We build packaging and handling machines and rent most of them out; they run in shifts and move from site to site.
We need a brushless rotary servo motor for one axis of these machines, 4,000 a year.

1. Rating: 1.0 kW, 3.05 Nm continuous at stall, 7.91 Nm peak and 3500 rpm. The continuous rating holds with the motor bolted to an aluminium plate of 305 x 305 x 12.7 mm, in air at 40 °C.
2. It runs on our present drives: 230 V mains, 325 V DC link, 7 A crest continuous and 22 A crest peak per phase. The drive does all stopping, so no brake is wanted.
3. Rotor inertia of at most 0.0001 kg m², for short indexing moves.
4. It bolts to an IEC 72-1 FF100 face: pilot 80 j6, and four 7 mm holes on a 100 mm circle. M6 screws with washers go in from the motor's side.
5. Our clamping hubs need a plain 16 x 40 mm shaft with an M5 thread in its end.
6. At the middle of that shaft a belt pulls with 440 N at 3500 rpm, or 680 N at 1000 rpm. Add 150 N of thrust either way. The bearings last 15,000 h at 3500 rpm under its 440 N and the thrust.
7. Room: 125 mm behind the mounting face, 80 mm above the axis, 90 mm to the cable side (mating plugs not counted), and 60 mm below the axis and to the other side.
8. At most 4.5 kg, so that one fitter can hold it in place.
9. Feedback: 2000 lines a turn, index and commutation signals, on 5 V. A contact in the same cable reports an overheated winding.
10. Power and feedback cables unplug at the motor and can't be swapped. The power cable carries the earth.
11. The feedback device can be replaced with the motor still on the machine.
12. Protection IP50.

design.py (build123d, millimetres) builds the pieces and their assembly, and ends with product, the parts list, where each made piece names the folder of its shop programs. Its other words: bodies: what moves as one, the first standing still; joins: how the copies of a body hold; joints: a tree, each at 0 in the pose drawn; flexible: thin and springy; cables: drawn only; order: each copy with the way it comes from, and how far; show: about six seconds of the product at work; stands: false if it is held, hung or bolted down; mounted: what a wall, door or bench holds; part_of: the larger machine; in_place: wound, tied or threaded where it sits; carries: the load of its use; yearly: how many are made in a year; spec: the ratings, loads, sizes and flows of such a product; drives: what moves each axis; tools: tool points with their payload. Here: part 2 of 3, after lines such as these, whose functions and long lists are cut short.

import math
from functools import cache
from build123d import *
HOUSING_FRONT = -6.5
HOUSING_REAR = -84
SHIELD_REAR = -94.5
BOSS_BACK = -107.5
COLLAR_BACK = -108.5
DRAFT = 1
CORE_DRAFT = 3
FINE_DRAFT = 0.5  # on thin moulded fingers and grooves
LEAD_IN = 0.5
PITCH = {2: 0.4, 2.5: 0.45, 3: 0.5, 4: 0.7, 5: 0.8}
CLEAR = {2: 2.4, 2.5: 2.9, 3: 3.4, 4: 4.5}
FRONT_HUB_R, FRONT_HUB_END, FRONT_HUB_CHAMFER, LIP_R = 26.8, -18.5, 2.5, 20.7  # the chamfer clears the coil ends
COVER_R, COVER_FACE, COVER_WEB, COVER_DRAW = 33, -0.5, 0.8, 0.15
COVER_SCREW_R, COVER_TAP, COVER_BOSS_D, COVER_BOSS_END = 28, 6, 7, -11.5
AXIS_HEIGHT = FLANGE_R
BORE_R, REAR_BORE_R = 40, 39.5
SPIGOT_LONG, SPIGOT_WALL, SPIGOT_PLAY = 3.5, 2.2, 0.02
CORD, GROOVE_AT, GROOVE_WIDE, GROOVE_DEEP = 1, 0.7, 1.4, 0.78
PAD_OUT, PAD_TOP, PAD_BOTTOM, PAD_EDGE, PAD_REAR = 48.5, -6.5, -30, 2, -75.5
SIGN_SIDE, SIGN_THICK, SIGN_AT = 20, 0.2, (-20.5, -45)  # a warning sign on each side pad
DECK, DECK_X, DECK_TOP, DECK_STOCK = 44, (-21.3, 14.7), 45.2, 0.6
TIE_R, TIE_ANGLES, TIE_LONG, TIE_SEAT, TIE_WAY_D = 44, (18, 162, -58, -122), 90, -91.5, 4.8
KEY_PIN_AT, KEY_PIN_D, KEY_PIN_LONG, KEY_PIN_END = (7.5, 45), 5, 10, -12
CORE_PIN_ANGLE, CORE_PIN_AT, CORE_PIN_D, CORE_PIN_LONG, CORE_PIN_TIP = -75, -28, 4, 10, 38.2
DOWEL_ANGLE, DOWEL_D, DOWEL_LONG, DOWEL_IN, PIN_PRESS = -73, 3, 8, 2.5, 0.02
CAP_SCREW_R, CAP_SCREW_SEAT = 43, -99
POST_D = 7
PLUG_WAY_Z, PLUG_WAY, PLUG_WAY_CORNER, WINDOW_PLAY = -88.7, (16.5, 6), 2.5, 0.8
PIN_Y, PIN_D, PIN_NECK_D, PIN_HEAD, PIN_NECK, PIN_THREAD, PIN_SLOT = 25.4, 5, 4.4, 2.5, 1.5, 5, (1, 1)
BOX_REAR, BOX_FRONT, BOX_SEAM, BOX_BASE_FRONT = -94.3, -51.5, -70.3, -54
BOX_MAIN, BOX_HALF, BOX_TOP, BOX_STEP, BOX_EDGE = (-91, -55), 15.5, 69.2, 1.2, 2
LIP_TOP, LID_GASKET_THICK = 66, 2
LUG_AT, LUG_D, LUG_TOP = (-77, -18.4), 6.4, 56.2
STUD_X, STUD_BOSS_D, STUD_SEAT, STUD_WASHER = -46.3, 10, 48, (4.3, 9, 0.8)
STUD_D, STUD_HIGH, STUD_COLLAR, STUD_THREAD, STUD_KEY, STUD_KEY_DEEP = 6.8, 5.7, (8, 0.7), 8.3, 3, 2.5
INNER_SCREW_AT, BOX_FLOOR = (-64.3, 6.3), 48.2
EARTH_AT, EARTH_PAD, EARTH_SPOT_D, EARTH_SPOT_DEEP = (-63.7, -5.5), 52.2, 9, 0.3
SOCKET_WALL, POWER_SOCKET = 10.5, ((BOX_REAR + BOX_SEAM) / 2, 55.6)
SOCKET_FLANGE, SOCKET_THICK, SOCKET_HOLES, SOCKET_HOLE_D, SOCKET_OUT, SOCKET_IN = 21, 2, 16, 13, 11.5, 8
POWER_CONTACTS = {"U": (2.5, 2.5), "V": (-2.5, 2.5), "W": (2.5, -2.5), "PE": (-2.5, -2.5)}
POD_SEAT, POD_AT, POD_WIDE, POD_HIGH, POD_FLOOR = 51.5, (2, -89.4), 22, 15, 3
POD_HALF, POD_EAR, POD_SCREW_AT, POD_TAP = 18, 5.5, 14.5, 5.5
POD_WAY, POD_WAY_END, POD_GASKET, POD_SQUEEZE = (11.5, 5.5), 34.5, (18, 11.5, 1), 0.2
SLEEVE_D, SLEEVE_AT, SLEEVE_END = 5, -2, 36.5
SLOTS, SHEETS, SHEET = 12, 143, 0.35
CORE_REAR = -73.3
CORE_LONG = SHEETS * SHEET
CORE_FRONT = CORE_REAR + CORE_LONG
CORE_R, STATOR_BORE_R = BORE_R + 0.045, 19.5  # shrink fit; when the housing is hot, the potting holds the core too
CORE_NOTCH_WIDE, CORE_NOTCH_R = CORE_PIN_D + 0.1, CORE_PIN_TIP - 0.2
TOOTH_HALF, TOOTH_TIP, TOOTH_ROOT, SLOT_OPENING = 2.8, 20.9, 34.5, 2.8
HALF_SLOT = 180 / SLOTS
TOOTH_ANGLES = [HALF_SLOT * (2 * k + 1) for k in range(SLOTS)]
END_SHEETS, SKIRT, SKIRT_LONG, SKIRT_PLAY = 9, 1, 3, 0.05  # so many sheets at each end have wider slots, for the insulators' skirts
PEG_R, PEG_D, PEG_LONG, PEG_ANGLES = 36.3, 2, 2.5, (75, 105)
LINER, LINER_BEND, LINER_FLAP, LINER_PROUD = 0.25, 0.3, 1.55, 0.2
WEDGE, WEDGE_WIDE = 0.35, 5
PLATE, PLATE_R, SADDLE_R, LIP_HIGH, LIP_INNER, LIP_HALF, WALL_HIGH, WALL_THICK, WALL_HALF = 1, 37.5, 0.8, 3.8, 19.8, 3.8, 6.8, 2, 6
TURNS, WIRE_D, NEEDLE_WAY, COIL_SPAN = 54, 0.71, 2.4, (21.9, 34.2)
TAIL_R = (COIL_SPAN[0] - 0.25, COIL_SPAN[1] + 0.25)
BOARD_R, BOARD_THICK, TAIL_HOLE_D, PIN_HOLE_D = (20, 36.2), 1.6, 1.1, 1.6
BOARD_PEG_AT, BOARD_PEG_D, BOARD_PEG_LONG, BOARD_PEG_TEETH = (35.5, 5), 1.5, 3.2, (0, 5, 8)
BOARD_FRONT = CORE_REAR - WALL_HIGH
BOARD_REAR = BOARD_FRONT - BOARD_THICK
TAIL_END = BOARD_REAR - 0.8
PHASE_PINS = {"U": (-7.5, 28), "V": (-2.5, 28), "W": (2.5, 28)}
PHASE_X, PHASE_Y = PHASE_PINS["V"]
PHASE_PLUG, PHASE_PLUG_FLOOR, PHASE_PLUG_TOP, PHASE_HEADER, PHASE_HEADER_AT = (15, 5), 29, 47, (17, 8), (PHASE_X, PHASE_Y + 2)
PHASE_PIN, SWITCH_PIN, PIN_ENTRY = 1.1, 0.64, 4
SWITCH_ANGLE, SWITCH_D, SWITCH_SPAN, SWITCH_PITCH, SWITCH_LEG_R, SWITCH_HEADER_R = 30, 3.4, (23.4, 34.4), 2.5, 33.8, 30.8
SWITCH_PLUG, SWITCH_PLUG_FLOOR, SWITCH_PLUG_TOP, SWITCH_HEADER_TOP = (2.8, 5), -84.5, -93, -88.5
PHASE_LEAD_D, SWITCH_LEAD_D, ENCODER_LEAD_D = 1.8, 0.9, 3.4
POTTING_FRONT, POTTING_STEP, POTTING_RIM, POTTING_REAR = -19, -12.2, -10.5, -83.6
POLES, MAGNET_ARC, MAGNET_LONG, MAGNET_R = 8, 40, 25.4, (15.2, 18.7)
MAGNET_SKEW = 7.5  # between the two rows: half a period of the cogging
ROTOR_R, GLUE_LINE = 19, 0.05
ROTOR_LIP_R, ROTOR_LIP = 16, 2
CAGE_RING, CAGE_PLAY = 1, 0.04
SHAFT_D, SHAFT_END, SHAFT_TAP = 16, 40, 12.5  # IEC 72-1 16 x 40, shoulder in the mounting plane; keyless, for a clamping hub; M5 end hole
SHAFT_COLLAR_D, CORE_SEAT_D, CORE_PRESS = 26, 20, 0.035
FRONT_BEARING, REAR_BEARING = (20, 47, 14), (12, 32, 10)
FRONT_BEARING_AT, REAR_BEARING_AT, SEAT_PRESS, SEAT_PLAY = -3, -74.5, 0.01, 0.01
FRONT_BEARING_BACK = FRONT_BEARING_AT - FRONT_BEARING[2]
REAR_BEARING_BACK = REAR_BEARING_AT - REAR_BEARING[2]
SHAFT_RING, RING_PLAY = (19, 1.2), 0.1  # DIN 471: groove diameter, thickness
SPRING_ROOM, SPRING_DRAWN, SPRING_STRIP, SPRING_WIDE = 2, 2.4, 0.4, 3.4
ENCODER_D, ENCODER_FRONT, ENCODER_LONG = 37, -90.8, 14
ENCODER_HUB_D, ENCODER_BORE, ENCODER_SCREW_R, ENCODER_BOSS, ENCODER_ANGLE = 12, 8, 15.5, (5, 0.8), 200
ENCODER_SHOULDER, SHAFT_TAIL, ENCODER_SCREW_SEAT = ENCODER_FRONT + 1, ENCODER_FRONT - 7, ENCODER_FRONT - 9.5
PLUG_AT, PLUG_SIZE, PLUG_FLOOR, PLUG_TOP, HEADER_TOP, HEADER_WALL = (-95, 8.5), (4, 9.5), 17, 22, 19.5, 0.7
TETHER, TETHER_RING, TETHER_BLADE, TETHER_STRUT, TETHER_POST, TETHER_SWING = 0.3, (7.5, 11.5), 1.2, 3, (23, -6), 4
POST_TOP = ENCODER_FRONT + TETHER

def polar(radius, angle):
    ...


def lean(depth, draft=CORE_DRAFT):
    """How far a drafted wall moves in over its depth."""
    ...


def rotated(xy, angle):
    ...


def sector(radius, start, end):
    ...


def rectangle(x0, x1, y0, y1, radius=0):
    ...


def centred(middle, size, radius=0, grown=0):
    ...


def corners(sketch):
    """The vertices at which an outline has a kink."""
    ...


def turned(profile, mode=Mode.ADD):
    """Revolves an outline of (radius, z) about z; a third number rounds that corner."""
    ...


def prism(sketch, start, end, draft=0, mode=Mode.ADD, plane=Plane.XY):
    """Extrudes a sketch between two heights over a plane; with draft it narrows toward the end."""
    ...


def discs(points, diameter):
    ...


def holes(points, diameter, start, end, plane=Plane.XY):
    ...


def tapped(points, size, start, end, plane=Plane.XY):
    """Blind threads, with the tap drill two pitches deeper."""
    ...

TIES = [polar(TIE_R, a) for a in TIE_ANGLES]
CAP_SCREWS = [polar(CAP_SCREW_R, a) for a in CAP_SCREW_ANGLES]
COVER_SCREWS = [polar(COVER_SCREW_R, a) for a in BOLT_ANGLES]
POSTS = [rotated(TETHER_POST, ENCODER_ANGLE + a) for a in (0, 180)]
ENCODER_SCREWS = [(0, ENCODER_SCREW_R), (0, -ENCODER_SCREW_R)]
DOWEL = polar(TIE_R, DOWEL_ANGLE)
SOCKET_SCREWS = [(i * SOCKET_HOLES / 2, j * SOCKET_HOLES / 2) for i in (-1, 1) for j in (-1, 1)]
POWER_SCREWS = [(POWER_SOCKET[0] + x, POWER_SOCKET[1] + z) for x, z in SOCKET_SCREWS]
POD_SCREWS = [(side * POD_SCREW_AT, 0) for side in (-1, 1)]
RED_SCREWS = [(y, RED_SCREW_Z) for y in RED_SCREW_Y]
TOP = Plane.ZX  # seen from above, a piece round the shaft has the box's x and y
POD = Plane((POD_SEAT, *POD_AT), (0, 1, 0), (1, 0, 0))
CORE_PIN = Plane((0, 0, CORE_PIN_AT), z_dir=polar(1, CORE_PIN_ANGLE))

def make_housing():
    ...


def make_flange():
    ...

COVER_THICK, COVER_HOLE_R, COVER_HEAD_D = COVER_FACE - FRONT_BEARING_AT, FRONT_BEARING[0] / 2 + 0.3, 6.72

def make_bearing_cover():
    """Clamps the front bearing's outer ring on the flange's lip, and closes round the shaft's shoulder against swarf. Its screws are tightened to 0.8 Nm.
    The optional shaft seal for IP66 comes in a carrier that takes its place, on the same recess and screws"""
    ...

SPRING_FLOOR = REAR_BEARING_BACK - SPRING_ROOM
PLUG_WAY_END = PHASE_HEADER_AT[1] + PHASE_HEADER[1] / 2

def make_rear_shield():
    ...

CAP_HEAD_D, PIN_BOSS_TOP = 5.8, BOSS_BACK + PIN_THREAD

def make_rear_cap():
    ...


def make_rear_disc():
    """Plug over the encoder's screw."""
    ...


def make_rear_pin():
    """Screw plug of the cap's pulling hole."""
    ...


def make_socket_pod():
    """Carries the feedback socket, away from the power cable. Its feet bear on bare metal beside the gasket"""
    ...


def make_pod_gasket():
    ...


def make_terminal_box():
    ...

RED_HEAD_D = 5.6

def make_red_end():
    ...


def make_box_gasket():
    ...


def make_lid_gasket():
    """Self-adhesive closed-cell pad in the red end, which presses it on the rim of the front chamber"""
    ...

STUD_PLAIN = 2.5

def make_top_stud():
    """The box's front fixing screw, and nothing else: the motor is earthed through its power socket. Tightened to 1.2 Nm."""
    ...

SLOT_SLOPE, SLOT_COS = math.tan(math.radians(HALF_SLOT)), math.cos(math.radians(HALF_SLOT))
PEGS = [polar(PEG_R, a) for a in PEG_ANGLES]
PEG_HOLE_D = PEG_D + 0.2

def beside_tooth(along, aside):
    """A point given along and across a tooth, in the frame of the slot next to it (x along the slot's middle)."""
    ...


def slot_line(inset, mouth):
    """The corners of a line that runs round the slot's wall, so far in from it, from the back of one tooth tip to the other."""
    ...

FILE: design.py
def slot(wider=0):
    wall = slot_line(-wider, (TOOTH_TIP - wider) * SLOT_SLOPE - SLOT_OPENING / 2 / SLOT_COS)
    with BuildSketch() as window:
        Polygon((STATOR_BORE_R - 1, -SLOT_OPENING / 2), *wall, (STATOR_BORE_R - 1, SLOT_OPENING / 2), align=None)
        fillet([window.vertices().sort_by_distance(p)[0] for p in wall[1:-1]], LINER + LINER_BEND + wider)
    return window.sketch


def sheet_windows(wider):
    """The slots, and a notch that slides along the housing's pin as the core is shrunk in: it clocks the core, and carries its torque when the housing is hot."""
    notch = Rot(0, 0, CORE_PIN_ANGLE) * rectangle(CORE_NOTCH_R, CORE_R + 1, -CORE_NOTCH_WIDE / 2, CORE_NOTCH_WIDE / 2, 0.2)
    return [*(Rot(0, 0, angle + HALF_SLOT) * slot(wider) for angle in TOOTH_ANGLES), notch]


def lamination_outline(wider):
    with BuildSketch() as outline:
        Circle(CORE_R)
        Circle(STATOR_BORE_R, mode=Mode.SUBTRACT)
        add(sheet_windows(wider), mode=Mode.SUBTRACT)
    return outline.sketch


def make_lamination():
    with BuildPart() as lamination:
        extrude(lamination_outline(0), SHEET)
    return lamination.part


def make_end_lamination():
    """Its wider slots take an insulator's skirts flush with the other sheets' slots, and two holes take its pegs."""
    with BuildPart() as lamination:
        extrude(lamination_outline(SKIRT + SKIRT_PLAY), SHEET)
        holes(PEGS, PEG_HOLE_D, 0, SHEET)
    return lamination.part


LINER_LONG = CORE_LONG + 2 * LINER_PROUD
WEDGE_AT = beside_tooth(TOOTH_TIP + LINER, TOOTH_HALF + LINER_FLAP)[0]
WEDGE_OUTLINE = (0, LINER_LONG, -WEDGE_WIDE / 2, WEDGE_WIDE / 2, 1)


def liner_line(inset):
    return slot_line(inset, TOOTH_HALF + LINER_FLAP)


def make_slot_liner():
    """Laps 3 mm over the skirts of both end insulators, and folds in behind both tooth tips."""
    outer, inner = liner_line(0), liner_line(LINER)
    with BuildPart() as liner:
        with BuildSketch():
            with BuildLine():
                FilletPolyline(*outer, radius=LINER + LINER_BEND)
                FilletPolyline(*inner, radius=LINER_BEND)
                Line(outer[0], inner[0])
                Line(outer[-1], inner[-1])
            make_face()
        extrude(amount=LINER_LONG)
    return liner.part


def make_slot_wedge():
    """Pushed in after winding, between the coils and the liner's flaps, which it laps: it shuts the slot."""
    with BuildPart() as wedge:
        extrude(rectangle(*WEDGE_OUTLINE), WEDGE)
    return wedge.part


COIL_IN = TOOTH_HALF + LINER
BOARD_PEGS = [rotated(BOARD_PEG_AT, TOOTH_ANGLES[k]) for k in BOARD_PEG_TEETH]


@cache
def make_end_insulator():
    """Covers the core's end, and reaches into every slot with a skirt. On each tooth a lip and a wall keep the turns on it,
    each with a groove that holds one tail upright. Three pegs, unevenly spaced, take the winding board before the tails enter it."""
    with BuildSketch() as plate:
        Circle(PLATE_R)
        Circle(LIP_INNER, mode=Mode.SUBTRACT)
        with PolarLocations(0, SLOTS):
            add(slot(), mode=Mode.SUBTRACT)
    with BuildSketch() as skirts:
        with PolarLocations(0, SLOTS):
            add(slot(SKIRT))
        add(plate.sketch, mode=Mode.INTERSECT)
    with BuildSketch() as saddle_edges:
        add(rectangle(-COIL_IN, COIL_IN, PLATE - SADDLE_R, PLATE))
        add(rectangle(-TOOTH_HALF, TOOTH_HALF, -PLATE, PLATE, SADDLE_R), mode=Mode.SUBTRACT)
    with BuildSketch() as lip:
        add(rectangle(LIP_INNER + 0.05, TOOTH_TIP - 0.05, -LIP_HALF, LIP_HALF))
        add(rectangle(LIP_INNER + 0.05, COIL_SPAN[0], 0.1 - TOOTH_HALF, TOOTH_HALF - 0.1))
    with BuildSketch() as wall:
        add(rectangle(TOOTH_ROOT + 0.05, TOOTH_ROOT + WALL_THICK, -WALL_HALF, WALL_HALF))
        add(rectangle(COIL_SPAN[1], TOOTH_ROOT + 1, 0.4 - TOOTH_HALF, TOOTH_HALF - 0.4))
    with BuildSketch() as grooves:
        for tail, way in zip(TAIL_R, (1, -1)):
            with Locations((tail + way * WIRE_D / 2, 0)):
                SlotCenterToCenter(WIRE_D, WIRE_D + 2 * lean(WALL_HIGH - PLATE, FINE_DRAFT))
    with BuildPart() as tooth:
        prism(lip.sketch, PLATE, LIP_HIGH, DRAFT)
        prism(wall.sketch, PLATE, WALL_HIGH, DRAFT)
        prism(grooves.sketch, WALL_HIGH, PLATE, FINE_DRAFT, Mode.SUBTRACT)
    with BuildPart() as insulator:
        prism(plate.sketch, 0, PLATE)
        prism(skirts.sketch, 0, -SKIRT_LONG)
        rounding = prism(saddle_edges.sketch, *COIL_SPAN, mode=Mode.PRIVATE, plane=Plane.YZ)
        with PolarLocations(0, SLOTS, start_angle=HALF_SLOT):
            add(rounding, mode=Mode.SUBTRACT)
            add(tooth.part)
        prism(discs(PEGS, PEG_D), 0, -PEG_LONG, CORE_DRAFT)
        prism(discs(BOARD_PEGS, BOARD_PEG_D), WALL_HIGH, WALL_HIGH + BOARD_PEG_LONG, CORE_DRAFT)
    return insulator.part


@cache
def coil_body():
    """A coil's outside: it builds up toward the slot's bottom, and leaves the needle its way. x runs along the tooth."""
    with BuildPart() as body:
        for along in COIL_SPAN:
            build = along * SLOT_SLOPE - NEEDLE_WAY / 2 / SLOT_COS - COIL_IN
            with BuildSketch(Plane.YZ.offset(along)):
                RectangleRounded(2 * (COIL_IN + build), CORE_LONG + 2 * (PLATE + build), SADDLE_R + build)
        loft(ruled=True)
    return body.part


CORE_MIDDLE = (CORE_FRONT + CORE_REAR) / 2


def make_coil():
    """54 turns of 0.71 mm wire (0.79 over the enamel), laid by a 2 mm needle. They fill 67% of the 40 mm2 beside a tooth, which holds 61."""
    with BuildPart() as coil:
        add(coil_body())
        prism(discs([(r, 0) for r in TAIL_R], WIRE_D), -CORE_LONG / 2 - PLATE, TAIL_END - CORE_MIDDLE)
        with BuildSketch(Plane.YZ):
            RectangleRounded(2 * COIL_IN, CORE_LONG + 2 * PLATE, SADDLE_R)
        extrude(amount=TOOTH_ROOT + 1, mode=Mode.SUBTRACT)
    return coil.part


TAILS = [polar(r, a) for a in TOOTH_ANGLES for r in TAIL_R]
SWITCH_LEGS, SWITCH_PINS = ([(r, side * SWITCH_PITCH / 2) for side in (-1, 1)] for r in (SWITCH_LEG_R, SWITCH_HEADER_R))


def board_outline():
    with BuildSketch() as outline:
        Circle(BOARD_R[1])
        Circle(BOARD_R[0], mode=Mode.SUBTRACT)
        for x, y in BOARD_PEGS:  # the rear insulator lies turned over
            with PolarLocations(math.hypot(x, y) + 1, 1, math.degrees(math.atan2(y, -x))):
                SlotCenterToCenter(2, BOARD_PEG_D + 0.1, mode=Mode.SUBTRACT)
    return outline.sketch


def make_winding_board():
    """Joins four coils a phase in series and the three phases in star, and carries the headers for phases and thermal switch."""
    with BuildPart() as board:
        extrude(board_outline(), BOARD_THICK)
        holes([*TAILS, *(rotated(p, SWITCH_ANGLE) for p in SWITCH_LEGS + SWITCH_PINS)], TAIL_HOLE_D, 0, BOARD_THICK)
        holes(PHASE_PINS.values(), PIN_HOLE_D, 0, BOARD_THICK)
    return board.part


@cache
def make_thermal_switch():
    """Lies in its insulating sleeve between two coil ends, its legs through the rim of the winding board."""
    with BuildPart() as switch:
        prism(discs([(0, BOARD_FRONT + SWITCH_D / 2)], SWITCH_D), *SWITCH_SPAN, plane=Plane.YZ)
        prism(discs(SWITCH_LEGS, WIRE_D), BOARD_FRONT + SWITCH_D / 2, TAIL_END)
    return switch.part


def keyed(middle, size, grown=0.0):
    """The section of a plug: one corner is cut off, so that it enters its header one way only."""
    with BuildSketch() as section:
        add(centred(middle, size, grown=grown))
        first, *others = section.vertices().sort_by_distance((middle[0] - size[0], middle[1] - size[1]))
        chamfer(first, min(size) / 3)
        fillet([section.vertices().sort_by_distance(v)[0] for v in others], min(size) / 5)
    return section.sketch


HEADER_GRIP, HEADER_FOOT = 0.01, POTTING_REAR - 0.1


def phase_foot():
    return centred((PHASE_X, PHASE_Y), (PHASE_HEADER[0], PHASE_HEADER[1] / 2))


def switch_foot():
    return centred((SWITCH_HEADER_R, 0), SWITCH_PLUG, 0.5, HEADER_WALL)


@cache
def make_phase_pin():
    """Stands in the winding board, and turns up into the plug."""
    half = PHASE_PIN / 2
    with BuildPart() as pin:
        prism(centred((0, 0), (PHASE_PIN, PHASE_PIN)), BOARD_FRONT, PLUG_WAY_Z - half)
        prism(rectangle(-half, half, 0, PHASE_PLUG_FLOOR + PIN_ENTRY - PHASE_Y), PLUG_WAY_Z - half, PLUG_WAY_Z + half)
    return pin.part


@cache
def make_switch_pin():
    with BuildPart() as pin:
        prism(centred((0, 0), (SWITCH_PIN, SWITCH_PIN)), BOARD_FRONT, SWITCH_PLUG_FLOOR - PIN_ENTRY)
    return pin.part


PHASE_CONTACT, SWITCH_CONTACT = (PHASE_PIN, 2.6, PHASE_PLUG_TOP - PHASE_PLUG_FLOOR), (SWITCH_PIN, 1.5, SWITCH_PLUG_FLOOR - SWITCH_PLUG_TOP)
PHASE_CONTACTS = [(PLUG_WAY_Z, x) for x, _ in PHASE_PINS.values()]


def make_contact(pin, diameter, long):
    """Crimped on its lead; its spring leaves are left out"""
    with BuildPart() as contact:
        prism(discs([(0, 0)], diameter), 0, long)
        prism(centred((0, 0), (pin, pin)), 0, PIN_ENTRY + 0.5, mode=Mode.SUBTRACT)
    return contact.part


def make_phase_header():
    """Stands through the shield's web, its mouth up toward the box."""
    with BuildPart() as header:
        prism(phase_foot(), BOARD_REAR, HEADER_FOOT)
        prism(centred(PHASE_HEADER_AT, PHASE_HEADER, 1), HEADER_FOOT, PLUG_WAY_Z - PHASE_PLUG[1] / 2 - 1)
        prism(keyed((PLUG_WAY_Z, PHASE_X), PHASE_PLUG[::-1]), PHASE_PLUG_FLOOR, PLUG_WAY_END, mode=Mode.SUBTRACT, plane=TOP)
        with Locations(*PHASE_PINS.values()):
            add(make_phase_pin(), mode=Mode.SUBTRACT)
    return header.part


def make_phase_plug():
    """Long enough to stand out of the shield, so that no lead lies on its edges."""
    with BuildPart() as plug:
        prism(keyed((PLUG_WAY_Z, PHASE_X), PHASE_PLUG[::-1], HEADER_GRIP), PHASE_PLUG_FLOOR, PHASE_PLUG_TOP, plane=TOP)
        holes(PHASE_CONTACTS, PHASE_CONTACT[1], PHASE_PLUG_FLOOR, PHASE_PLUG_TOP, TOP)
    return plug.part


def make_switch_header():
    with BuildPart() as header:
        prism(switch_foot(), BOARD_REAR, SWITCH_HEADER_TOP)
        prism(keyed((SWITCH_HEADER_R, 0), SWITCH_PLUG), SWITCH_PLUG_FLOOR, SWITCH_HEADER_TOP, mode=Mode.SUBTRACT)
        with Locations(*SWITCH_PINS):
            add(make_switch_pin(), mode=Mode.SUBTRACT)
    return header.part


def make_switch_plug():
    with BuildPart() as plug:
        prism(keyed((SWITCH_HEADER_R, 0), SWITCH_PLUG, HEADER_GRIP), SWITCH_PLUG_FLOOR, SWITCH_PLUG_TOP)
        holes(SWITCH_PINS, SWITCH_CONTACT[1], SWITCH_PLUG_FLOOR, SWITCH_PLUG_TOP)
    return plug.part


FRONT_INSULATOR, REAR_INSULATOR = Pos(0, 0, CORE_FRONT), Pos(0, 0, CORE_REAR) * Rot(0, 180, 0)
SWITCH_PLACE = Rot(0, 0, SWITCH_ANGLE)
COIL_PLACES = [Pos(0, 0, CORE_MIDDLE) * Rot(0, 0, a) for a in TOOTH_ANGLES]


def make_potting():
    """Filled epoxy, cast under vacuum on a mandrel in the bore; what runs into the corners and between the turns is left out"""
    clear, hub, boss = REAR_BORE_R - SPIGOT_WALL - 0.5, FRONT_HUB_R + 0.7, COVER_SCREW_R + COVER_BOSS_D / 2 + 0.5
    front, rear, slant = CORE_FRONT + PLATE, CORE_REAR - PLATE, FRONT_HUB_CHAMFER + 0.5
    with BuildSketch() as channels:
        with PolarLocations(0, SLOTS):
            add(rectangle(WEDGE_AT + WEDGE + 0.05, TOOTH_ROOT + 0.5, 0.05 - NEEDLE_WAY / 2, NEEDLE_WAY / 2 - 0.05))
            add(rectangle(STATOR_BORE_R + 0.05, WEDGE_AT - 0.3, 0.05 - NEEDLE_WAY / 2, NEEDLE_WAY / 2 - 0.05))
    with BuildPart() as potting:
        turned([(STATOR_BORE_R, front), (PLATE_R, front), (PLATE_R, CORE_FRONT), (BORE_R, CORE_FRONT), (BORE_R, POTTING_RIM), (boss + 0.2, POTTING_RIM),
                (boss, POTTING_STEP), (hub + 0.3, POTTING_STEP), (hub, POTTING_FRONT + slant), (hub - slant, POTTING_FRONT), (STATOR_BORE_R, POTTING_FRONT)])
        turned([(STATOR_BORE_R, rear), (PLATE_R, rear), (PLATE_R, CORE_REAR), (REAR_BORE_R, CORE_REAR), (REAR_BORE_R, BOARD_FRONT), (BOARD_R[0], BOARD_FRONT),
                (BOARD_R[0], BOARD_REAR), (clear, BOARD_REAR), (clear, POTTING_REAR), (STATOR_BORE_R, POTTING_REAR)])
        add([FRONT_INSULATOR * make_end_insulator(), REAR_INSULATOR * make_end_insulator()], mode=Mode.SUBTRACT)
        add([place * coil_body() for place in COIL_PLACES], mode=Mode.SUBTRACT)
        add(SWITCH_PLACE * make_thermal_switch(), mode=Mode.SUBTRACT)
        holes(TAILS, TAIL_HOLE_D, rear, TAIL_END)
        for foot in (phase_foot(), SWITCH_PLACE * switch_foot()):
            prism(foot, BOARD_REAR, POTTING_REAR, mode=Mode.SUBTRACT)
        prism(channels.sketch, rear, front)
    return potting.part


# ---------------------------------------------------------------- rotor

MAGNET_REAR = CORE_REAR
CAGE_AT = MAGNET_REAR + MAGNET_LONG
MAGNET_FRONT = CAGE_AT + CAGE_RING + MAGNET_LONG
MAGNET_PLACES = [(z, 360 * k / POLES + skew) for z, skew in ((CAGE_AT + CAGE_RING, 0), (MAGNET_REAR, MAGNET_SKEW)) for k in range(POLES)]
ROTOR_FRONT = MAGNET_FRONT + ROTOR_LIP
SHAFT_GROOVE = (FRONT_BEARING_AT + SHAFT_RING[1] + RING_PLAY, FRONT_BEARING_AT)
SHAFT_STEP, SHAFT_LEAD, ENCODER_TAP = 0, (0.3, 0.7), 11
# The ground seats: diameter, front, rear
SHAFT_SEATS = {
    "output": (SHAFT_D, SHAFT_END, SHAFT_STEP),
    "front bearing": (FRONT_BEARING[0] + SEAT_PRESS, SHAFT_STEP - SHAFT_LEAD[1], FRONT_BEARING_BACK),
    "rotor core": (CORE_SEAT_D + CORE_PRESS, ROTOR_FRONT, MAGNET_REAR),
    "rear bearing": (REAR_BEARING[0] + SEAT_PRESS, REAR_BEARING_AT, REAR_BEARING_BACK - 0.5),
    "encoder": (ENCODER_BORE - 0.01, ENCODER_SHOULDER, SHAFT_TAIL),
}


def shaft_outline(stock=0.0):
    """The front and the rear half, each from its end to the collar, with grinding stock on the seats."""
    out, front, core, rear, tail = (d / 2 + stock for d, _, _ in SHAFT_SEATS.values())
    collar, shoulder, free = SHAFT_COLLAR_D / 2, REAR_BEARING[0] / 2 + 2, REAR_BEARING[0] / 2 - 0.3
    lead = SHAFT_SEATS["rear bearing"][2]
    return ([(SHAFT_D / 2 - 0.8, SHAFT_END), (out, SHAFT_END - 0.8 - stock), (out, SHAFT_STEP), (FRONT_BEARING[0] / 2 - SHAFT_LEAD[0], SHAFT_STEP),
             (front, SHAFT_STEP - SHAFT_LEAD[1]), (front, FRONT_BEARING_BACK), (collar - 0.3, FRONT_BEARING_BACK), (collar, FRONT_BEARING_BACK - 0.3)],
            [(ENCODER_BORE / 2 - LEAD_IN, SHAFT_TAIL), (tail, SHAFT_TAIL + LEAD_IN + stock), (tail, ENCODER_SHOULDER), (free, ENCODER_SHOULDER),
             (free, lead - 0.8), (rear, lead), (rear, REAR_BEARING_AT), (shoulder, REAR_BEARING_AT), (shoulder, MAGNET_REAR - LEAD_IN),
             (CORE_SEAT_D / 2 - 0.2, MAGNET_REAR - LEAD_IN), (core, MAGNET_REAR), (core, ROTOR_FRONT), (collar, ROTOR_FRONT)])


def make_shaft():
    front, rear = shaft_outline()
    with BuildPart() as shaft:
        turned([(0, SHAFT_END), *front, *rear[::-1], (0, SHAFT_TAIL)])
        add(Pos(0, 0, FRONT_BEARING_AT) * make_ring(SHAFT_RING[0], SHAFT_COLLAR_D, SHAFT_RING[1] + RING_PLAY), mode=Mode.SUBTRACT)
        tapped([(0, 0)], 5, SHAFT_END, SHAFT_END - SHAFT_TAP)
        tapped([(0, 0)], 4, SHAFT_TAIL, SHAFT_TAIL + ENCODER_TAP)
    return shaft.part


ROTOR_CORE_R = MAGNET_R[0] - GLUE_LINE
ROTOR_CORE = [(ROTOR_CORE_R - 0.3, MAGNET_REAR), (ROTOR_CORE_R, MAGNET_REAR + 0.3), (ROTOR_CORE_R, MAGNET_FRONT), (ROTOR_LIP_R, MAGNET_FRONT), (ROTOR_LIP_R, ROTOR_FRONT)]


def make_rotor_core():
    """Back iron; its lip stops the magnets and their cage, and is drilled as balancing needs."""
    bore = CORE_SEAT_D / 2
    with BuildPart() as core:
        turned([*ROTOR_CORE, (bore + LEAD_IN, ROTOR_FRONT), (bore, ROTOR_FRONT - LEAD_IN), (bore, MAGNET_REAR)])
    return core.part


CAGE_R = (MAGNET_R[0], MAGNET_R[1] - GLUE_LINE)


def make_magnet_cage():
    """A ring between the two rows of magnets, with a finger in every gap: it sets their pitch and the skew."""
    slope = math.tan(math.radians((360 / POLES - MAGNET_ARC) / 2))
    side = [(r, r * slope - CAGE_PLAY) for r in (CAGE_R[0] + 0.02, CAGE_R[1] - 0.05)]
    with BuildSketch() as fingers:
        with PolarLocations(0, POLES, 180 / POLES):
            Polygon(*((x, -y) for x, y in side), *side[::-1], align=None)
    with BuildPart() as cage:
        add(make_ring(2 * CAGE_R[0], 2 * CAGE_R[1], CAGE_RING))
        prism(fingers.sketch, CAGE_RING, CAGE_RING + MAGNET_LONG, FINE_DRAFT)
        prism(Rot(0, 0, MAGNET_SKEW) * fingers.sketch, 0, -MAGNET_LONG / 2, FINE_DRAFT)
    return cage.part


def make_magnet():
    with BuildPart() as magnet:
        with BuildSketch():
            add(sector(MAGNET_R[1], -MAGNET_ARC / 2, MAGNET_ARC / 2))
            Circle(MAGNET_R[0], mode=Mode.SUBTRACT)
        extrude(amount=MAGNET_LONG)
    return magnet.part


def make_ring(inside, outside, long):
    with BuildPart() as ring:
        with BuildSketch():
            Circle(outside / 2)
            Circle(inside / 2, mode=Mode.SUBTRACT)
        extrude(amount=long)
    return ring.part


# ---------------------------------------------------------------- bought parts

def make_bearing_ring(size, outer):
    """Balls, cage and both rubber seals (2RS) count to the outer ring"""
    bore, outside, width = size
    parting = (bore + 0.32 * (outside - bore)) / 2
    seat, race, edge = (outside / 2, parting + 0.2, -0.4) if outer else (bore / 2, parting, 0.4)
    with BuildPart() as ring:
        turned([(race, 0), (seat + edge, 0), (seat, abs(edge)), (seat, width - abs(edge)), (seat + edge, width), (race, width)])
    return ring.part


def make_circlip(groove_d, thick, wide, eye):
    """DIN 471: an open ring with two plier eyes."""
    r = groove_d / 2
    eyes = [(r + eye / 2 + 0.4, side * (eye / 2 + 0.8)) for side in (-1, 1)]
    with BuildPart() as clip:
        with BuildSketch():
            Circle(r + wide)
            Circle(r, mode=Mode.SUBTRACT)
            add(discs(eyes, eye))
            add(rectangle(0, 2 * r, -1, 1), mode=Mode.SUBTRACT)
            add(discs(eyes, eye / 2), mode=Mode.SUBTRACT)
        extrude(amount=thick)
    return clip.part


def make_wave_spring():
    """Three waves, 3.8 high when free; drawn 0.2 into each seat"""
    rise, outer = (SPRING_DRAWN - SPRING_STRIP) / 2, REAR_BEARING[1] / 2 - 0.2
    edges = [Edge.make_spline([(*polar(r, a), rise * (1 + math.cos(math.radians(3 * a)))) for a in range(0, 360, 15)], periodic=True)
             for r in (outer - SPRING_WIDE, outer)]
    with BuildPart() as spring:
        add(Solid.extrude(Face.make_surface_from_curves(*edges), (0, 0, SPRING_STRIP)))
    return spring.part


def make_o_ring(bore_r):
    with BuildPart() as ring:
        Torus(bore_r - CORD / 2, CORD / 2)
    return ring.part


def make_screw(size, long, head="cap"):
    """ISO 4762 cap, ISO 7380 button, ISO 7045 pan or ISO 10642 countersunk head."""
    r, tip = size / 2, 0.12 * size
    across, high, key = {("button", 2.5): (4.7, 1.4, 1.5), ("cap", 3): (5.5, 3, 2.5), ("cap", 4): (7, 4, 3), ("button", 4): (7.6, 2.2, 2.5),
                         ("pan", 2): (4, 1.6, 1.3), ("sunk", 2.5): (RED_HEAD_D, 0, 1.5), ("sunk", 3): (COVER_HEAD_D, 0, 2)}[head, size]
    edge = across / 2
    crown = {"cap": [(r, 0), (edge, 0), (edge, 0.9 * high), (0.9 * edge, high)], "sunk": [(r, r - edge), (edge, 0)],
             "button": [(r, 0), (edge, 0), (edge, 0.15 * high), (0.9 * edge, 0.4 * high), (0.45 * edge, high)],
             "pan": [(r, 0), (edge, 0), (edge, 0.45 * high), (0.6 * edge, high)]}[head]
    with BuildPart() as screw:
        turned([(0, -long), (r - tip, -long), (r, tip - long), *crown, (0, high)])
        with BuildSketch(Plane.XY.offset(high)):
            RegularPolygon(key / 2, 6, major_radius=False)
        extrude(amount=-0.45 * size, mode=Mode.SUBTRACT)
    return screw.part


def make_tie_bolt():
    """DIN 84 M4, class 8.8, tightened to 2 Nm: the hot housing stretches it further. Its low head lets the tip stay behind the mounting face."""
    with BuildPart() as bolt:
        turned([(0, -TIE_LONG), (1.5, -TIE_LONG), (2, 0.5 - TIE_LONG), (2, 0), (3.5, 0), (3.5, 2.6, 0.4), (0, 2.6)])
        prism(rectangle(-4, 4, -0.6, 0.6), 1.4, 2.6, mode=Mode.SUBTRACT)
    return bolt.part


def make_dowel(diameter, long):
    r, tip = diameter / 2, diameter / 10
    with BuildPart() as dowel:
        turned([(0, 0), (r - tip, 0), (r, tip), (r, long - tip), (r - tip, long), (0, long)])
    return dowel.part


ENCODER_REAR, ENCODER_DISC = ENCODER_FRONT - ENCODER_LONG, ENCODER_FRONT - 6


def plug_outline(grown=0.0, rib=True):
    with BuildSketch() as outline:
        with Locations(PLUG_AT):
            Rectangle(PLUG_SIZE[0] + 2 * grown, PLUG_SIZE[1] + 2 * grown)
            if rib:
                with Locations((-PLUG_SIZE[0] / 2, 2)):
                    Rectangle(2 * HEADER_WALL, 1.2 + 2 * grown)
    return outline.sketch


def make_encoder_plug():
    with BuildPart() as plug:
        prism(plug_outline(HEADER_GRIP), PLUG_FLOOR, PLUG_TOP, plane=TOP)
    return plug.part


def make_encoder_body():
    """With two bosses that keep the tether off its face, and a keyed header on its rim; light, receiver and line drivers are left out"""
    r, hub, face = ENCODER_D / 2, ENCODER_HUB_D / 2 + 0.03, ENCODER_FRONT - ENCODER_BOSS[1]
    with BuildPart() as body:
        turned([(hub, face), (r, face), (r, ENCODER_REAR, 1), (hub, ENCODER_REAR)])
        prism(discs(ENCODER_SCREWS, ENCODER_BOSS[0]), face, ENCODER_FRONT)
        prism(plug_outline(HEADER_WALL, False), r - 7, HEADER_TOP, plane=TOP)
        prism(plug_outline(), PLUG_FLOOR, HEADER_TOP, mode=Mode.SUBTRACT, plane=TOP)
        holes([(0, 0)], ENCODER_D - 4, ENCODER_DISC + 1, ENCODER_DISC - 2)
        holes(ENCODER_SCREWS, 2, ENCODER_FRONT, ENCODER_FRONT - 4.5)
    return body.part


def make_encoder_hub():
    r, bore, glass, end = ENCODER_HUB_D / 2, ENCODER_BORE / 2, ENCODER_D / 2 - 3.5, ENCODER_REAR + 0.3
    with BuildPart() as hub:
        turned([(bore, ENCODER_SHOULDER), (r, ENCODER_SHOULDER), (r, ENCODER_DISC), (glass, ENCODER_DISC), (glass, ENCODER_DISC - 1), (r, ENCODER_DISC - 1),
                (r, end), (bore, end), (bore, ENCODER_SCREW_SEAT), (CLEAR[4] / 2, ENCODER_SCREW_SEAT), (CLEAR[4] / 2, SHAFT_TAIL - 0.5), (bore, SHAFT_TAIL - 0.5)])
    return hub.part


@cache
def tether_outline():
    knee, half = Vector(TETHER_POST[0], ENCODER_SCREW_R), TETHER_BLADE / 2
    post_r, post_angle = math.hypot(*TETHER_POST), math.degrees(math.atan2(*TETHER_POST[::-1]))
    swing = Edge.make_circle(post_r, start_angle=post_angle - TETHER_SWING, end_angle=post_angle + TETHER_SWING)
    with BuildSketch() as arm:
        add(discs(ENCODER_SCREWS[:1], ENCODER_BOSS[0]))
        add(rectangle(0, knee.X, knee.Y - half, knee.Y + half))
        add(rectangle(knee.X - half, knee.X + half, TETHER_POST[1], knee.Y))
        SlotArc(swing, POST_D)
        SlotArc(Edge.make_line((0, 0), knee), TETHER_STRUT)
    with BuildSketch() as outline:
        Circle(TETHER_RING[1])
        with PolarLocations(0, 2):
            add(arm.sketch)
        fillet(corners(outline.sketch), 0.5)
        Circle(TETHER_RING[0], mode=Mode.SUBTRACT)
        add(discs(ENCODER_SCREWS, CLEAR[2]), mode=Mode.SUBTRACT)
        for side in (0, 180):
            SlotArc(swing.rotate(Axis.Z, side), CLEAR[3], mode=Mode.SUBTRACT)
    return outline.sketch


def make_tether():
    """A cross flexure: two slender blades from the encoder, and two at right angles from the posts, meet at the ends of a floating strut.
    The encoder follows the shaft along it and across it (under 50 N/mm), and can't turn (570 Nm/rad). The slots let it be aligned to the magnets."""
    with BuildPart() as tether:
        extrude(tether_outline(), TETHER)
    return tether.part


FEEDBACK_CONTACTS = [polar(4.3, 360 * k / 11) for k in range(11)] + [polar(2.2, 72 * k) for k in range(5)] + [(0, 0)]

def make_socket(contacts, pin_d):
    """M17 x 1 flange socket, keyed, with an O-ring in its flange; z points outward."""
    with BuildPart() as socket:
        with BuildSketch():
            RectangleRounded(SOCKET_FLANGE, SOCKET_FLANGE, 2.4)
            with GridLocations(SOCKET_HOLES, SOCKET_HOLES, 2, 2):
                Circle(1.35, mode=Mode.SUBTRACT)
        extrude(amount=SOCKET_THICK)
        neck, inside = SOCKET_HOLE_D / 2 - 0.1, SOCKET_WALL - BOX_HALF
        turned([(0, inside), (neck, inside), (neck, 0), (8.5, 0), (8.5, SOCKET_OUT - 0.8), (7.7, SOCKET_OUT), (7, SOCKET_OUT), (7, SOCKET_THICK), (0, SOCKET_THICK)])
        prism(rectangle(-0.8, 0.8, 6, 7.5), SOCKET_THICK, SOCKET_OUT - 1)
        prism(discs(contacts, pin_d), -SOCKET_IN, SOCKET_OUT - 2.5)
    return socket.part


LUG_THICK, LUG_REACH, WASHER_THICK = 0.6, 10, 0.5


def make_earth_lug():
    with BuildPart() as lug:
        with BuildSketch():
            Circle(3.8)
            add(rectangle(0, LUG_REACH, -1.3, 1.3))
            Circle(2.15, mode=Mode.SUBTRACT)
        extrude(amount=LUG_THICK)
        prism(discs([(0, 1.6)], 3), LUG_REACH - 4.5, LUG_REACH, plane=Plane.YZ)
    return lug.part


def make_warning_sign():
    """Yellow triangle, its tip along x; the black print is left out"""
    with BuildPart() as sign:
        with BuildSketch() as outline:
            Polygon(*[polar(SIGN_SIDE / math.sqrt(3), a) for a in (0, 120, 240)], align=None)
            fillet(outline.vertices(), 1)
        extrude(amount=SIGN_THICK)
    return sign.part


# ---------------------------------------------------------------- places

MOTOR = Pos(0, 0, AXIS_HEIGHT) * Plane.YZ.location
BOX = Pos(0, 0, AXIS_HEIGHT)
ENCODER_PLACE, POD_PLACE = MOTOR * Rot(0, 0, ENCODER_ANGLE), MOTOR * POD.location
SIGN_PLACES = [MOTOR * Plane((side * PAD_OUT, *SIGN_AT), (0, 1, 0), (side, 0, 0)).location for side in (1, -1)]
BACKWARD = Rot(0, 180, 0)
OUTWARD = Plane((0, 0, 0), (-1, 0, 0), (0, 1, 0)).location
O_RING_IN = GROOVE_AT + GROOVE_WIDE / 2
SHEET_PLACES = [CORE_REAR + k * SHEET for k in range(SHEETS)]


def at(z, xy=(0, 0)):
    return MOTOR * Pos(*xy, z)


def on_box(xy, z):
    return BOX * Pos(*xy, z)


def on_wall(xz, out=0):
    return BOX * Pos(xz[0], BOX_HALF + out, xz[1]) * OUTWARD


if __name__ == "__main__":
    lamination, end_lamination, liner, wedge = make_lamination(), make_end_lamination(), make_slot_liner(), make_slot_wedge()
    coil, magnet, rear_o_ring, tie_bolt = make_coil(), make_magnet(), make_o_ring(REAR_BORE_R), make_tie_bolt()
    cap_screw, cover_screw, socket_screw, red_screw = make_screw(3, 10), make_screw(3, 8, "sunk"), make_screw(2.5, 6, "button"), make_screw(2.5, 6, "sunk")
    tether_screw, encoder_screw = make_screw(3, 6), make_screw(2, 4, "pan")
    phase_contact, switch_contact = make_contact(*PHASE_CONTACT), make_contact(*SWITCH_CONTACT)
    assembly = Compound(children=[
        MOTOR * make_housing(),  # Housing-1
        MOTOR * make_flange(),  # Flange-1
        at(FRONT_BEARING_AT) * make_bearing_cover(),  # Bearing cover-1
        *[at(COVER_FACE, p) * cover_screw for p in COVER_SCREWS],  # Cover screw
        MOTOR * make_rear_shield(),  # Rear shield-1
        MOTOR * make_rear_cap(),  # Rear cap-1
        at(COLLAR_BACK) * BACKWARD * make_rear_disc(),  # Rear disc-1
        at(BOSS_BACK, (0, PIN_Y)) * BACKWARD * make_rear_pin(),  # Rear pin-1
        BOX * make_terminal_box(),  # Terminal box-1
        BOX * make_red_end(),  # Red end-1
        on_box((0, 0), DECK) * make_box_gasket(),  # Box gasket-1
        on_box((0, 0), LIP_TOP) * make_lid_gasket(),  # Lid gasket-1
        on_box((STUD_X, 0), STUD_SEAT) * make_ring(*STUD_WASHER),  # Stud washer-1
        on_box((STUD_X, 0), STUD_SEAT + STUD_WASHER[2]) * make_top_stud(),  # Top stud-1
        POD_PLACE * make_socket_pod(),  # Socket pod-1
        POD_PLACE * Pos(0, 0, -POD_SQUEEZE / 2) * make_pod_gasket(),  # Pod gasket-1
        POD_PLACE * Pos(SLEEVE_AT, 0, SLEEVE_END - POD_SEAT) * make_ring(ENCODER_LEAD_D, SLEEVE_D, POD_SEAT - SLEEVE_END),  # Lead sleeve-1
        *[POD_PLACE * Pos(*p, POD_EAR) * cap_screw for p in POD_SCREWS],  # Pod screw
        *[at(z) * lamination for z in SHEET_PLACES[END_SHEETS:-END_SHEETS]],  # Lamination
        *[at(z) * end_lamination for z in SHEET_PLACES[:END_SHEETS] + SHEET_PLACES[-END_SHEETS:]],  # End lamination
        MOTOR * CORE_PIN.offset(CORE_PIN_TIP).location * make_dowel(CORE_PIN_D, CORE_PIN_LONG),  # Core pin-1
        *[at(CORE_REAR - LINER_PROUD) * Rot(0, 0, a + HALF_SLOT) * liner for a in TOOTH_ANGLES],  # Slot liner
        *[at(CORE_FRONT + LINER_PROUD) * Rot(0, 0, a + HALF_SLOT) * Pos(WEDGE_AT, 0) * Rot(0, 90, 0) * wedge for a in TOOTH_ANGLES],  # Slot wedge
        *[MOTOR * place * make_end_insulator() for place in (FRONT_INSULATOR, REAR_INSULATOR)],  # End insulator
        *[MOTOR * place * coil for place in COIL_PLACES],  # Coil
        at(BOARD_REAR) * make_winding_board(),  # Winding board-1
        MOTOR * SWITCH_PLACE * make_thermal_switch(),  # Thermal switch-1
        MOTOR * SWITCH_PLACE * make_switch_header(),  # Switch header-1
        *[MOTOR * SWITCH_PLACE * Pos(p) * make_switch_pin() for p in SWITCH_PINS],  # Switch pin
        MOTOR * SWITCH_PLACE * make_switch_plug(),  # Switch plug-1
        *[MOTOR * SWITCH_PLACE * Pos(*p, SWITCH_PLUG_FLOOR) * BACKWARD * switch_contact for p in SWITCH_PINS],  # Switch contact
        MOTOR * make_phase_header(),  # Phase header-1
        *[at(0, p) * make_phase_pin() for p in PHASE_PINS.values()],  # Phase pin
        MOTOR * make_phase_plug(),  # Phase plug-1
        *[on_box(p, PHASE_PLUG_FLOOR) * phase_contact for p in PHASE_CONTACTS],  # Phase contact
        MOTOR * make_potting(),  # Potting-1
        MOTOR * make_shaft(),  # Shaft-1
        MOTOR * make_rotor_core(),  # Rotor core-1
        at(CAGE_AT) * make_magnet_cage(),  # Magnet cage-1
        *[at(z) * Rot(0, 0, a) * magnet for z, a in MAGNET_PLACES],  # Magnet
        at(MAGNET_REAR) * make_ring(2 * MAGNET_R[1], 2 * ROTOR_R, MAGNET_FRONT - MAGNET_REAR),  # Rotor band-1
        at(FRONT_BEARING_BACK) * make_bearing_ring(FRONT_BEARING, True),  # Front bearing outer ring-1
        at(FRONT_BEARING_BACK) * make_bearing_ring(FRONT_BEARING, False),  # Front bearing inner ring-1
        at(REAR_BEARING_BACK) * make_bearing_ring(REAR_BEARING, True),  # Rear bearing outer ring-1
        at(REAR_BEARING_BACK) * make_bearing_ring(REAR_BEARING, False),  # Rear bearing inner ring-1
        at(FRONT_BEARING_AT) * make_circlip(*SHAFT_RING, 2.6, 3.8),  # Shaft circlip-1
        at(SPRING_FLOOR - (SPRING_DRAWN - SPRING_ROOM) / 2) * make_wave_spring(),  # Wave spring-1
        at(HOUSING_FRONT - O_RING_IN) * make_o_ring(BORE_R),  # Front O-ring-1
        *[at(z) * rear_o_ring for z in (HOUSING_REAR + O_RING_IN, SHIELD_REAR - O_RING_IN)],  # Rear O-ring
        at(KEY_PIN_END, KEY_PIN_AT) * make_dowel(KEY_PIN_D, KEY_PIN_LONG),  # Flange key pin-1
        at(HOUSING_REAR - DOWEL_IN, DOWEL) * make_dowel(DOWEL_D, DOWEL_LONG),  # Shield dowel-1
        *[at(TIE_SEAT, p) * BACKWARD * tie_bolt for p in TIES],  # Tie bolt
        *[at(CAP_SCREW_SEAT, p) * BACKWARD * cap_screw for p in CAP_SCREWS],  # Cap screw
        ENCODER_PLACE * make_encoder_body(),  # Encoder body-1
        MOTOR * make_encoder_hub(),  # Encoder hub-1
        ENCODER_PLACE * make_encoder_plug(),  # Encoder plug-1
        at(ENCODER_SCREW_SEAT) * BACKWARD * make_screw(4, 12),  # Hub screw-1
        ENCODER_PLACE * Pos(0, 0, ENCODER_FRONT) * make_tether(),  # Tether-1
        *[ENCODER_PLACE * Pos(*p, POST_TOP) * encoder_screw for p in ENCODER_SCREWS],  # Encoder screw
        *[at(ENCODER_FRONT, p) * BACKWARD * tether_screw for p in POSTS],  # Tether screw
        on_box(LUG_AT, LUG_TOP) * make_screw(3, 16),  # Lug screw-1
        on_box(INNER_SCREW_AT, BOX_FLOOR) * make_screw(3, 8),  # Box screw-1
        on_box(EARTH_AT, EARTH_PAD) * make_ring(4.3, 8, WASHER_THICK),  # Toothed washer-1
        on_box(EARTH_AT, EARTH_PAD + WASHER_THICK) * Rot(0, 0, 180) * make_earth_lug(),  # Earth lug-1
        on_box(EARTH_AT, EARTH_PAD + WASHER_THICK + LUG_THICK) * make_ring(4.3, 9, WASHER_THICK),  # Spring washer-1
        on_box(EARTH_AT, EARTH_PAD + 2 * WASHER_THICK + LUG_THICK) * make_screw(4, 8, "button"),  # Earth screw-1
        on_wall(POWER_SOCKET) * make_socket(list(POWER_CONTACTS.values()), 1.5),  # Power socket-1
        POD_PLACE * Pos(0, 0, POD_HIGH) * make_socket(FEEDBACK_CONTACTS, 0.6),  # Feedback socket-1
        *[on_wall(p, SOCKET_THICK) * socket_screw for p in POWER_SCREWS],  # Socket screw
        *[POD_PLACE * Pos(*p, POD_HIGH + SOCKET_THICK) * socket_screw for p in SOCKET_SCREWS],  # Socket screw
        *[BOX * Plane.YZ.offset(BOX_FRONT).location * Pos(p) * red_screw for p in RED_SCREWS],  # Red end screw
        *[place * make_warning_sign() for place in SIGN_PLACES],  # Warning sign
    ])


# ---------------------------------------------------------------- product

def copies(name, count):
    return [f"{name}-{k + 1}" for k in range(count)]


def point(x, y, z):
    """A point given from the shaft's axis, in the product's frame."""
    return [x, y, z + AXIS_HEIGHT]


def thread(size, start, end, male=False):
    return {"male": male, "d": size, "pitch": PITCH[size], "from": list(start), "to": list(end)}


def made(folder, material, finish, **more):
    return {"folder": folder, "material": material, "finish": finish, **more}


def cable(diameter, finish, *stops):
    return {"d": diameter, "finish": finish, "through": [["stator", point(*p), list(way)] for p, way in stops]}


def put(names, way, travel):
    return {"put": [names] if isinstance(names, str) else names, "from": list(way), "travel": travel}


FRONT, REAR, UP, DOWN, FAR = (1, 0, 0), (-1, 0, 0), (0, 0, 1), (0, 0, -1), (0, 1, 0)
CAST, PAINT = "aluminium A380", "gloss black paint"
WHITE_NYLON, TINNED_BRASS = {"material": "PA6", "finish": "white plastic"}, {"material": "brass", "finish": "tin"}
ENCODER = "optical incremental encoder for servo motors, 2000 lines with commutation tracks, 5 V 150 mA, to 120 C, 37 x 14, 8 mm hollow shaft"
LINERS, WEDGES, COILS, MAGNETS = copies("Slot liner", SLOTS), copies("Slot wedge", SLOTS), copies("Coil", SLOTS), copies("Magnet", 2 * POLES)
ENDS = copies("End lamination", 2 * END_SHEETS)
STACK = [*ENDS[:END_SHEETS], *copies("Lamination", SHEETS - 2 * END_SHEETS), *ENDS[END_SHEETS:]]
PHASE_RATING, SWITCH_RATING = "3 contacts at 5 mm, 400 V 20 A, to 150 C", "2 contacts at 2.5 mm, 2 A, to 150 C"
HEADERS = {use: [f"{use} header-1", *copies(f"{use} pin", count)] for use, count in (("Phase", 3), ("Switch", 2))}
PLUGS = {use: [f"{use} plug-1", *copies(f"{use} contact", len(parts) - 1)] for use, parts in HEADERS.items()}
BEARINGS = {end: [f"{end} bearing {ring} ring-1" for ring in ("outer", "inner")] for end in ("Front", "Rear")}
ENCODER_OUT = (0, *rotated((0, 1), ENCODER_ANGLE))


def power_lead(contact, finish, *start):
    x, z = POWER_CONTACTS[contact]
    return cable(PHASE_LEAD_D, finish, *start, ((POWER_SOCKET[0] - x, BOX_HALF - SOCKET_IN, POWER_SOCKET[1] + z), FAR))


def phase_lead(phase, finish):
    return power_lead(phase, finish, ((PLUG_WAY_Z, PHASE_PINS[phase][0], PHASE_PLUG_TOP), UP))


def signal_lead(diameter, finish, start, across, contact):
    """From a plug, out through the shield's rim at that place across the way, to a contact of the feedback socket."""
    (y, x), cups = POD_AT, POD_SEAT + POD_HIGH - SOCKET_IN
    return cable(diameter, finish, *start, ((x, SLEEVE_END, y + across), FAR), ((x, POD_SEAT, y + across), FAR), ((x + contact[1], cups, y + contact[0]), FAR))


def switch_lead(pin, across, contact):
    y, z = rotated(pin, SWITCH_ANGLE)
    loop = [((SWITCH_PLUG_TOP, y, z), REAR), ((SWITCH_PLUG_TOP - 5, y + 1, z - 5), DOWN), ((SWITCH_PLUG_TOP - 0.5, y + 4, POD_AT[0] + across), FRONT)]
    return signal_lead(SWITCH_LEAD_D, "blue plastic", loop, across, contact)


product = {
    "name": "Rotary servo motor",
    "yearly": 4000,
    "pieces": {
        "Housing": made("housing", "aluminium 6063-T6", PAINT, threads=[thread(4, (0, DECK_TOP, STUD_X), (0, BORE_R, STUD_X))]),
        "Flange": made("flange", CAST, PAINT),
        "Bearing cover": made("bearing_cover", "free-cutting steel 11SMnPb30", "zinc steel"),
        "Rear shield": made("rear_shield", CAST, PAINT),
        "Rear cap": made("rear_cap", CAST, PAINT, threads=[thread(3, (0, PIN_Y, BOSS_BACK), (0, PIN_Y, PIN_BOSS_TOP))]),
        "Terminal box": made("terminal_box", CAST, PAINT),
        "Red end": made("red_end", "PA6-GF30 V0", "#c81c10 plastic"),
        "Socket pod": made("socket_pod", "aluminium 6063-T6", PAINT),
        "Pod gasket": made("pod_gasket", "silicone", "black rubber"),
        "Box gasket": made("box_gasket", "silicone", "black rubber"),
        "Lid gasket": made("lid_gasket", "foam", "black rubber"),
        "Rear disc": made("rear_disc", "stainless steel 303", "stainless steel"),
        "Rear pin": made("rear_pin", "stainless steel 303", "stainless steel", threads=[thread(3, (0, 0, -1), (0, 0, -PIN_THREAD), True)]),
        "Top stud": made("top_stud", "stainless steel 303", "stainless steel", threads=[thread(4, (0, 0, -STUD_PLAIN), (0, 0, -STUD_THREAD), True)]),
        # Both kinds of sheet are bought coated with the insulating varnish that bonds the stack when it is baked
        "Lamination": made("lamination", "electrical steel M270-35A", "steel"),
        "End lamination": made("end_lamination", "electrical steel M270-35A", "steel"),
        # Liners and wedges are polyester film faced with aramid paper, good for 155 C
        "Slot liner": made("slot_liner", "PET", "#e8e0c8 plastic"),
        "Slot wedge": made("slot_wedge", "PET", "#e8e0c8 plastic"),
        "End insulator": made("end_insulator", "PBT-GF30 V0", "black plastic"),
        "Winding board": made("winding_board", "FR4", "green"),
        "Shaft": made("shaft", "steel C45", "steel"),
        "Rotor core": made("rotor_core", "steel C45", "steel"),
        "Magnet cage": made("magnet_cage", "PBT-GF30", "black plastic"),
        "Tether": made("tether", "stainless spring steel 301", "stainless steel"),
        "Coil": {"bought": f"enamelled copper winding wire {WIRE_D} mm, grade 2, class H, {TURNS} turns, 6.9 m", "material": "copper", "finish": "copper", "grams": 25.2},
        "Potting": {"bought": "ceramic-filled epoxy potting resin, class H, 2.2 g/cm3", "material": "resin", "finish": "clear", "grams": 152},
        "Thermal switch": {"bought": "bimetal thermal switch, normally closed, 140 C, 24 V 1 A", "finish": "white plastic", "grams": 1},
        "Phase header": {"bought": f"keyed right-angle board header, {PHASE_RATING}", **WHITE_NYLON},
        "Phase pin": {"bought": f"keyed right-angle board header, {PHASE_RATING}", **TINNED_BRASS},
        "Phase plug": {"bought": f"keyed crimp plug, {PHASE_RATING}", **WHITE_NYLON},
        "Phase contact": {"bought": f"keyed crimp plug, {PHASE_RATING}", **TINNED_BRASS},
        "Switch header": {"bought": f"keyed board header, {SWITCH_RATING}", **WHITE_NYLON},
        "Switch pin": {"bought": f"keyed board header, {SWITCH_RATING}", **TINNED_BRASS},
        "Switch plug": {"bought": f"keyed crimp plug, {SWITCH_RATING}", **WHITE_NYLON},
        "Switch contact": {"bought": f"keyed crimp plug, {SWITCH_RATING}", **TINNED_BRASS},
        "Lead sleeve": {"bought": "silicone insulating sleeve, 3.4 x 5", "material": "silicone", "finish": "black rubber"},
        "Magnet": {"bought": "neodymium arc magnet N45SH, R18.7 x R15.2 x 25.4, 40 deg, nickel plated", "finish": "nickel", "grams": 8},
        "Rotor band": {"bought": "aramid fibre tape, wetted with epoxy", "material": "fabric", "finish": "#c8a840 plastic", "grams": 3},  # hard once cured
        "Front bearing outer ring": {"bought": "BEARING 6204"},
        "Front bearing inner ring": {"bought": "BEARING 6204"},
        "Rear bearing outer ring": {"bought": "BEARING 6201"},
        "Rear bearing inner ring": {"bought": "BEARING 6201"},
        "Shaft circlip": {"bought": "retaining ring (circlip) DIN 471 20 x 1.2", "material": "spring steel", "finish": "blackened steel", "grams": 1.3, "flexible": True},
        "Wave spring": {"bought": "wave spring washer for a 32 mm bearing, 89 N at 2 mm", "material": "spring steel", "finish": "steel", "grams": 1, "flexible": True},
        "Front O-ring": {"bought": "ORING 78x1", "material": "rubber FKM"},
        "Rear O-ring": {"bought": "ORING 77x1", "material": "rubber FKM"},
        "Flange key pin": {"bought": "ISO2338 5x10", "finish": "blackened steel"},
        "Shield dowel": {"bought": "ISO2338 3x8"},
        "Core pin": {"bought": "ISO2338 4x10", "finish": "blackened steel"},
        "Cover screw": {"bought": "ISO10642 M3x8"},
        "Pod screw": {"bought": "ISO4762 M3x10", "finish": "blackened steel"},
        "Stud washer": {"bought": "ISO7089 M4", "finish": "stainless steel"},
        "Tie bolt": {"bought": "slotted cheese head screw DIN 84 M4x90, class 8.8", "material": "steel", "finish": "zinc steel", "grams": 9,
                     "threads": [thread(4, (0, 0, 38 - TIE_LONG), (0, 0, -TIE_LONG), True)]},
        "Cap screw": {"bought": "ISO4762 M3x10", "finish": "blackened steel"},
        "Encoder body": {"bought": ENCODER, "material": "aluminium", "finish": "aluminium", "grams": 33,
                         "threads": [thread(2, (*p, ENCODER_FRONT), (*p, ENCODER_FRONT - 4.5)) for p in ENCODER_SCREWS]},
        "Encoder hub": {"bought": ENCODER, "material": "stainless steel", "finish": "stainless steel", "grams": 10},
        "Encoder plug": {"bought": "keyed crimp plug, 2 x 6 contacts at 1.25 mm, 1 A", "material": "PA6", "finish": "white plastic", "grams": 0.3},
        "Hub screw": {"bought": "ISO4762 M4x12"},
        "Encoder screw": {"bought": "ISO7045 M2x4"},
        "Tether screw": {"bought": "ISO4762 M3x6"},
        "Lug screw": {"bought": "ISO4762 M3x16", "finish": "blackened steel"},
        "Box screw": {"bought": "ISO4762 M3x8"},
        "Earth lug": {"bought": "ring terminal M4 for 1 mm2, tinned copper", "material": "copper", "finish": "tin", "grams": 0.5},
        "Toothed washer": {"bought": "toothed lock washer DIN 6797 A4.3", "material": "spring steel", "finish": "zinc steel", "grams": 0.2},
        "Spring washer": {"bought": "DIN137 M4"},
        "Earth screw": {"bought": "ISO7380 M4x8", "finish": "zinc steel"},
        "Power socket": {"bought": "M17 flange socket with O-ring, 3 + PE, 630 V 20 A", "material": "zinc", "finish": "nickel", "grams": 24},
        "Feedback socket": {"bought": "M17 flange socket with O-ring, 17 contacts, 60 V 3 A", "material": "zinc", "finish": "nickel", "grams": 24},
        "Socket screw": {"bought": "ISO7380 M2.5x6"},
        "Red end screw": {"bought": "ISO10642 M2.5x6", "finish": "blackened steel"},
        "Warning sign": {"bought": f"hot-surface warning sign ISO 7010-W017, {SIGN_SIDE} mm, self-adhesive polyester, to 150 C", "material": "PET", "finish": "#f8c808 plastic"},
    },
    "bodies": {
        "stator": ["Housing-1"],
        "rotor": ["Shaft-1", "Rotor core-1", "Magnet cage-1", *MAGNETS, "Rotor band-1", BEARINGS["Front"][1], BEARINGS["Rear"][1], "Shaft circlip-1", "Encoder hub-1", "Hub screw-1"],
    },
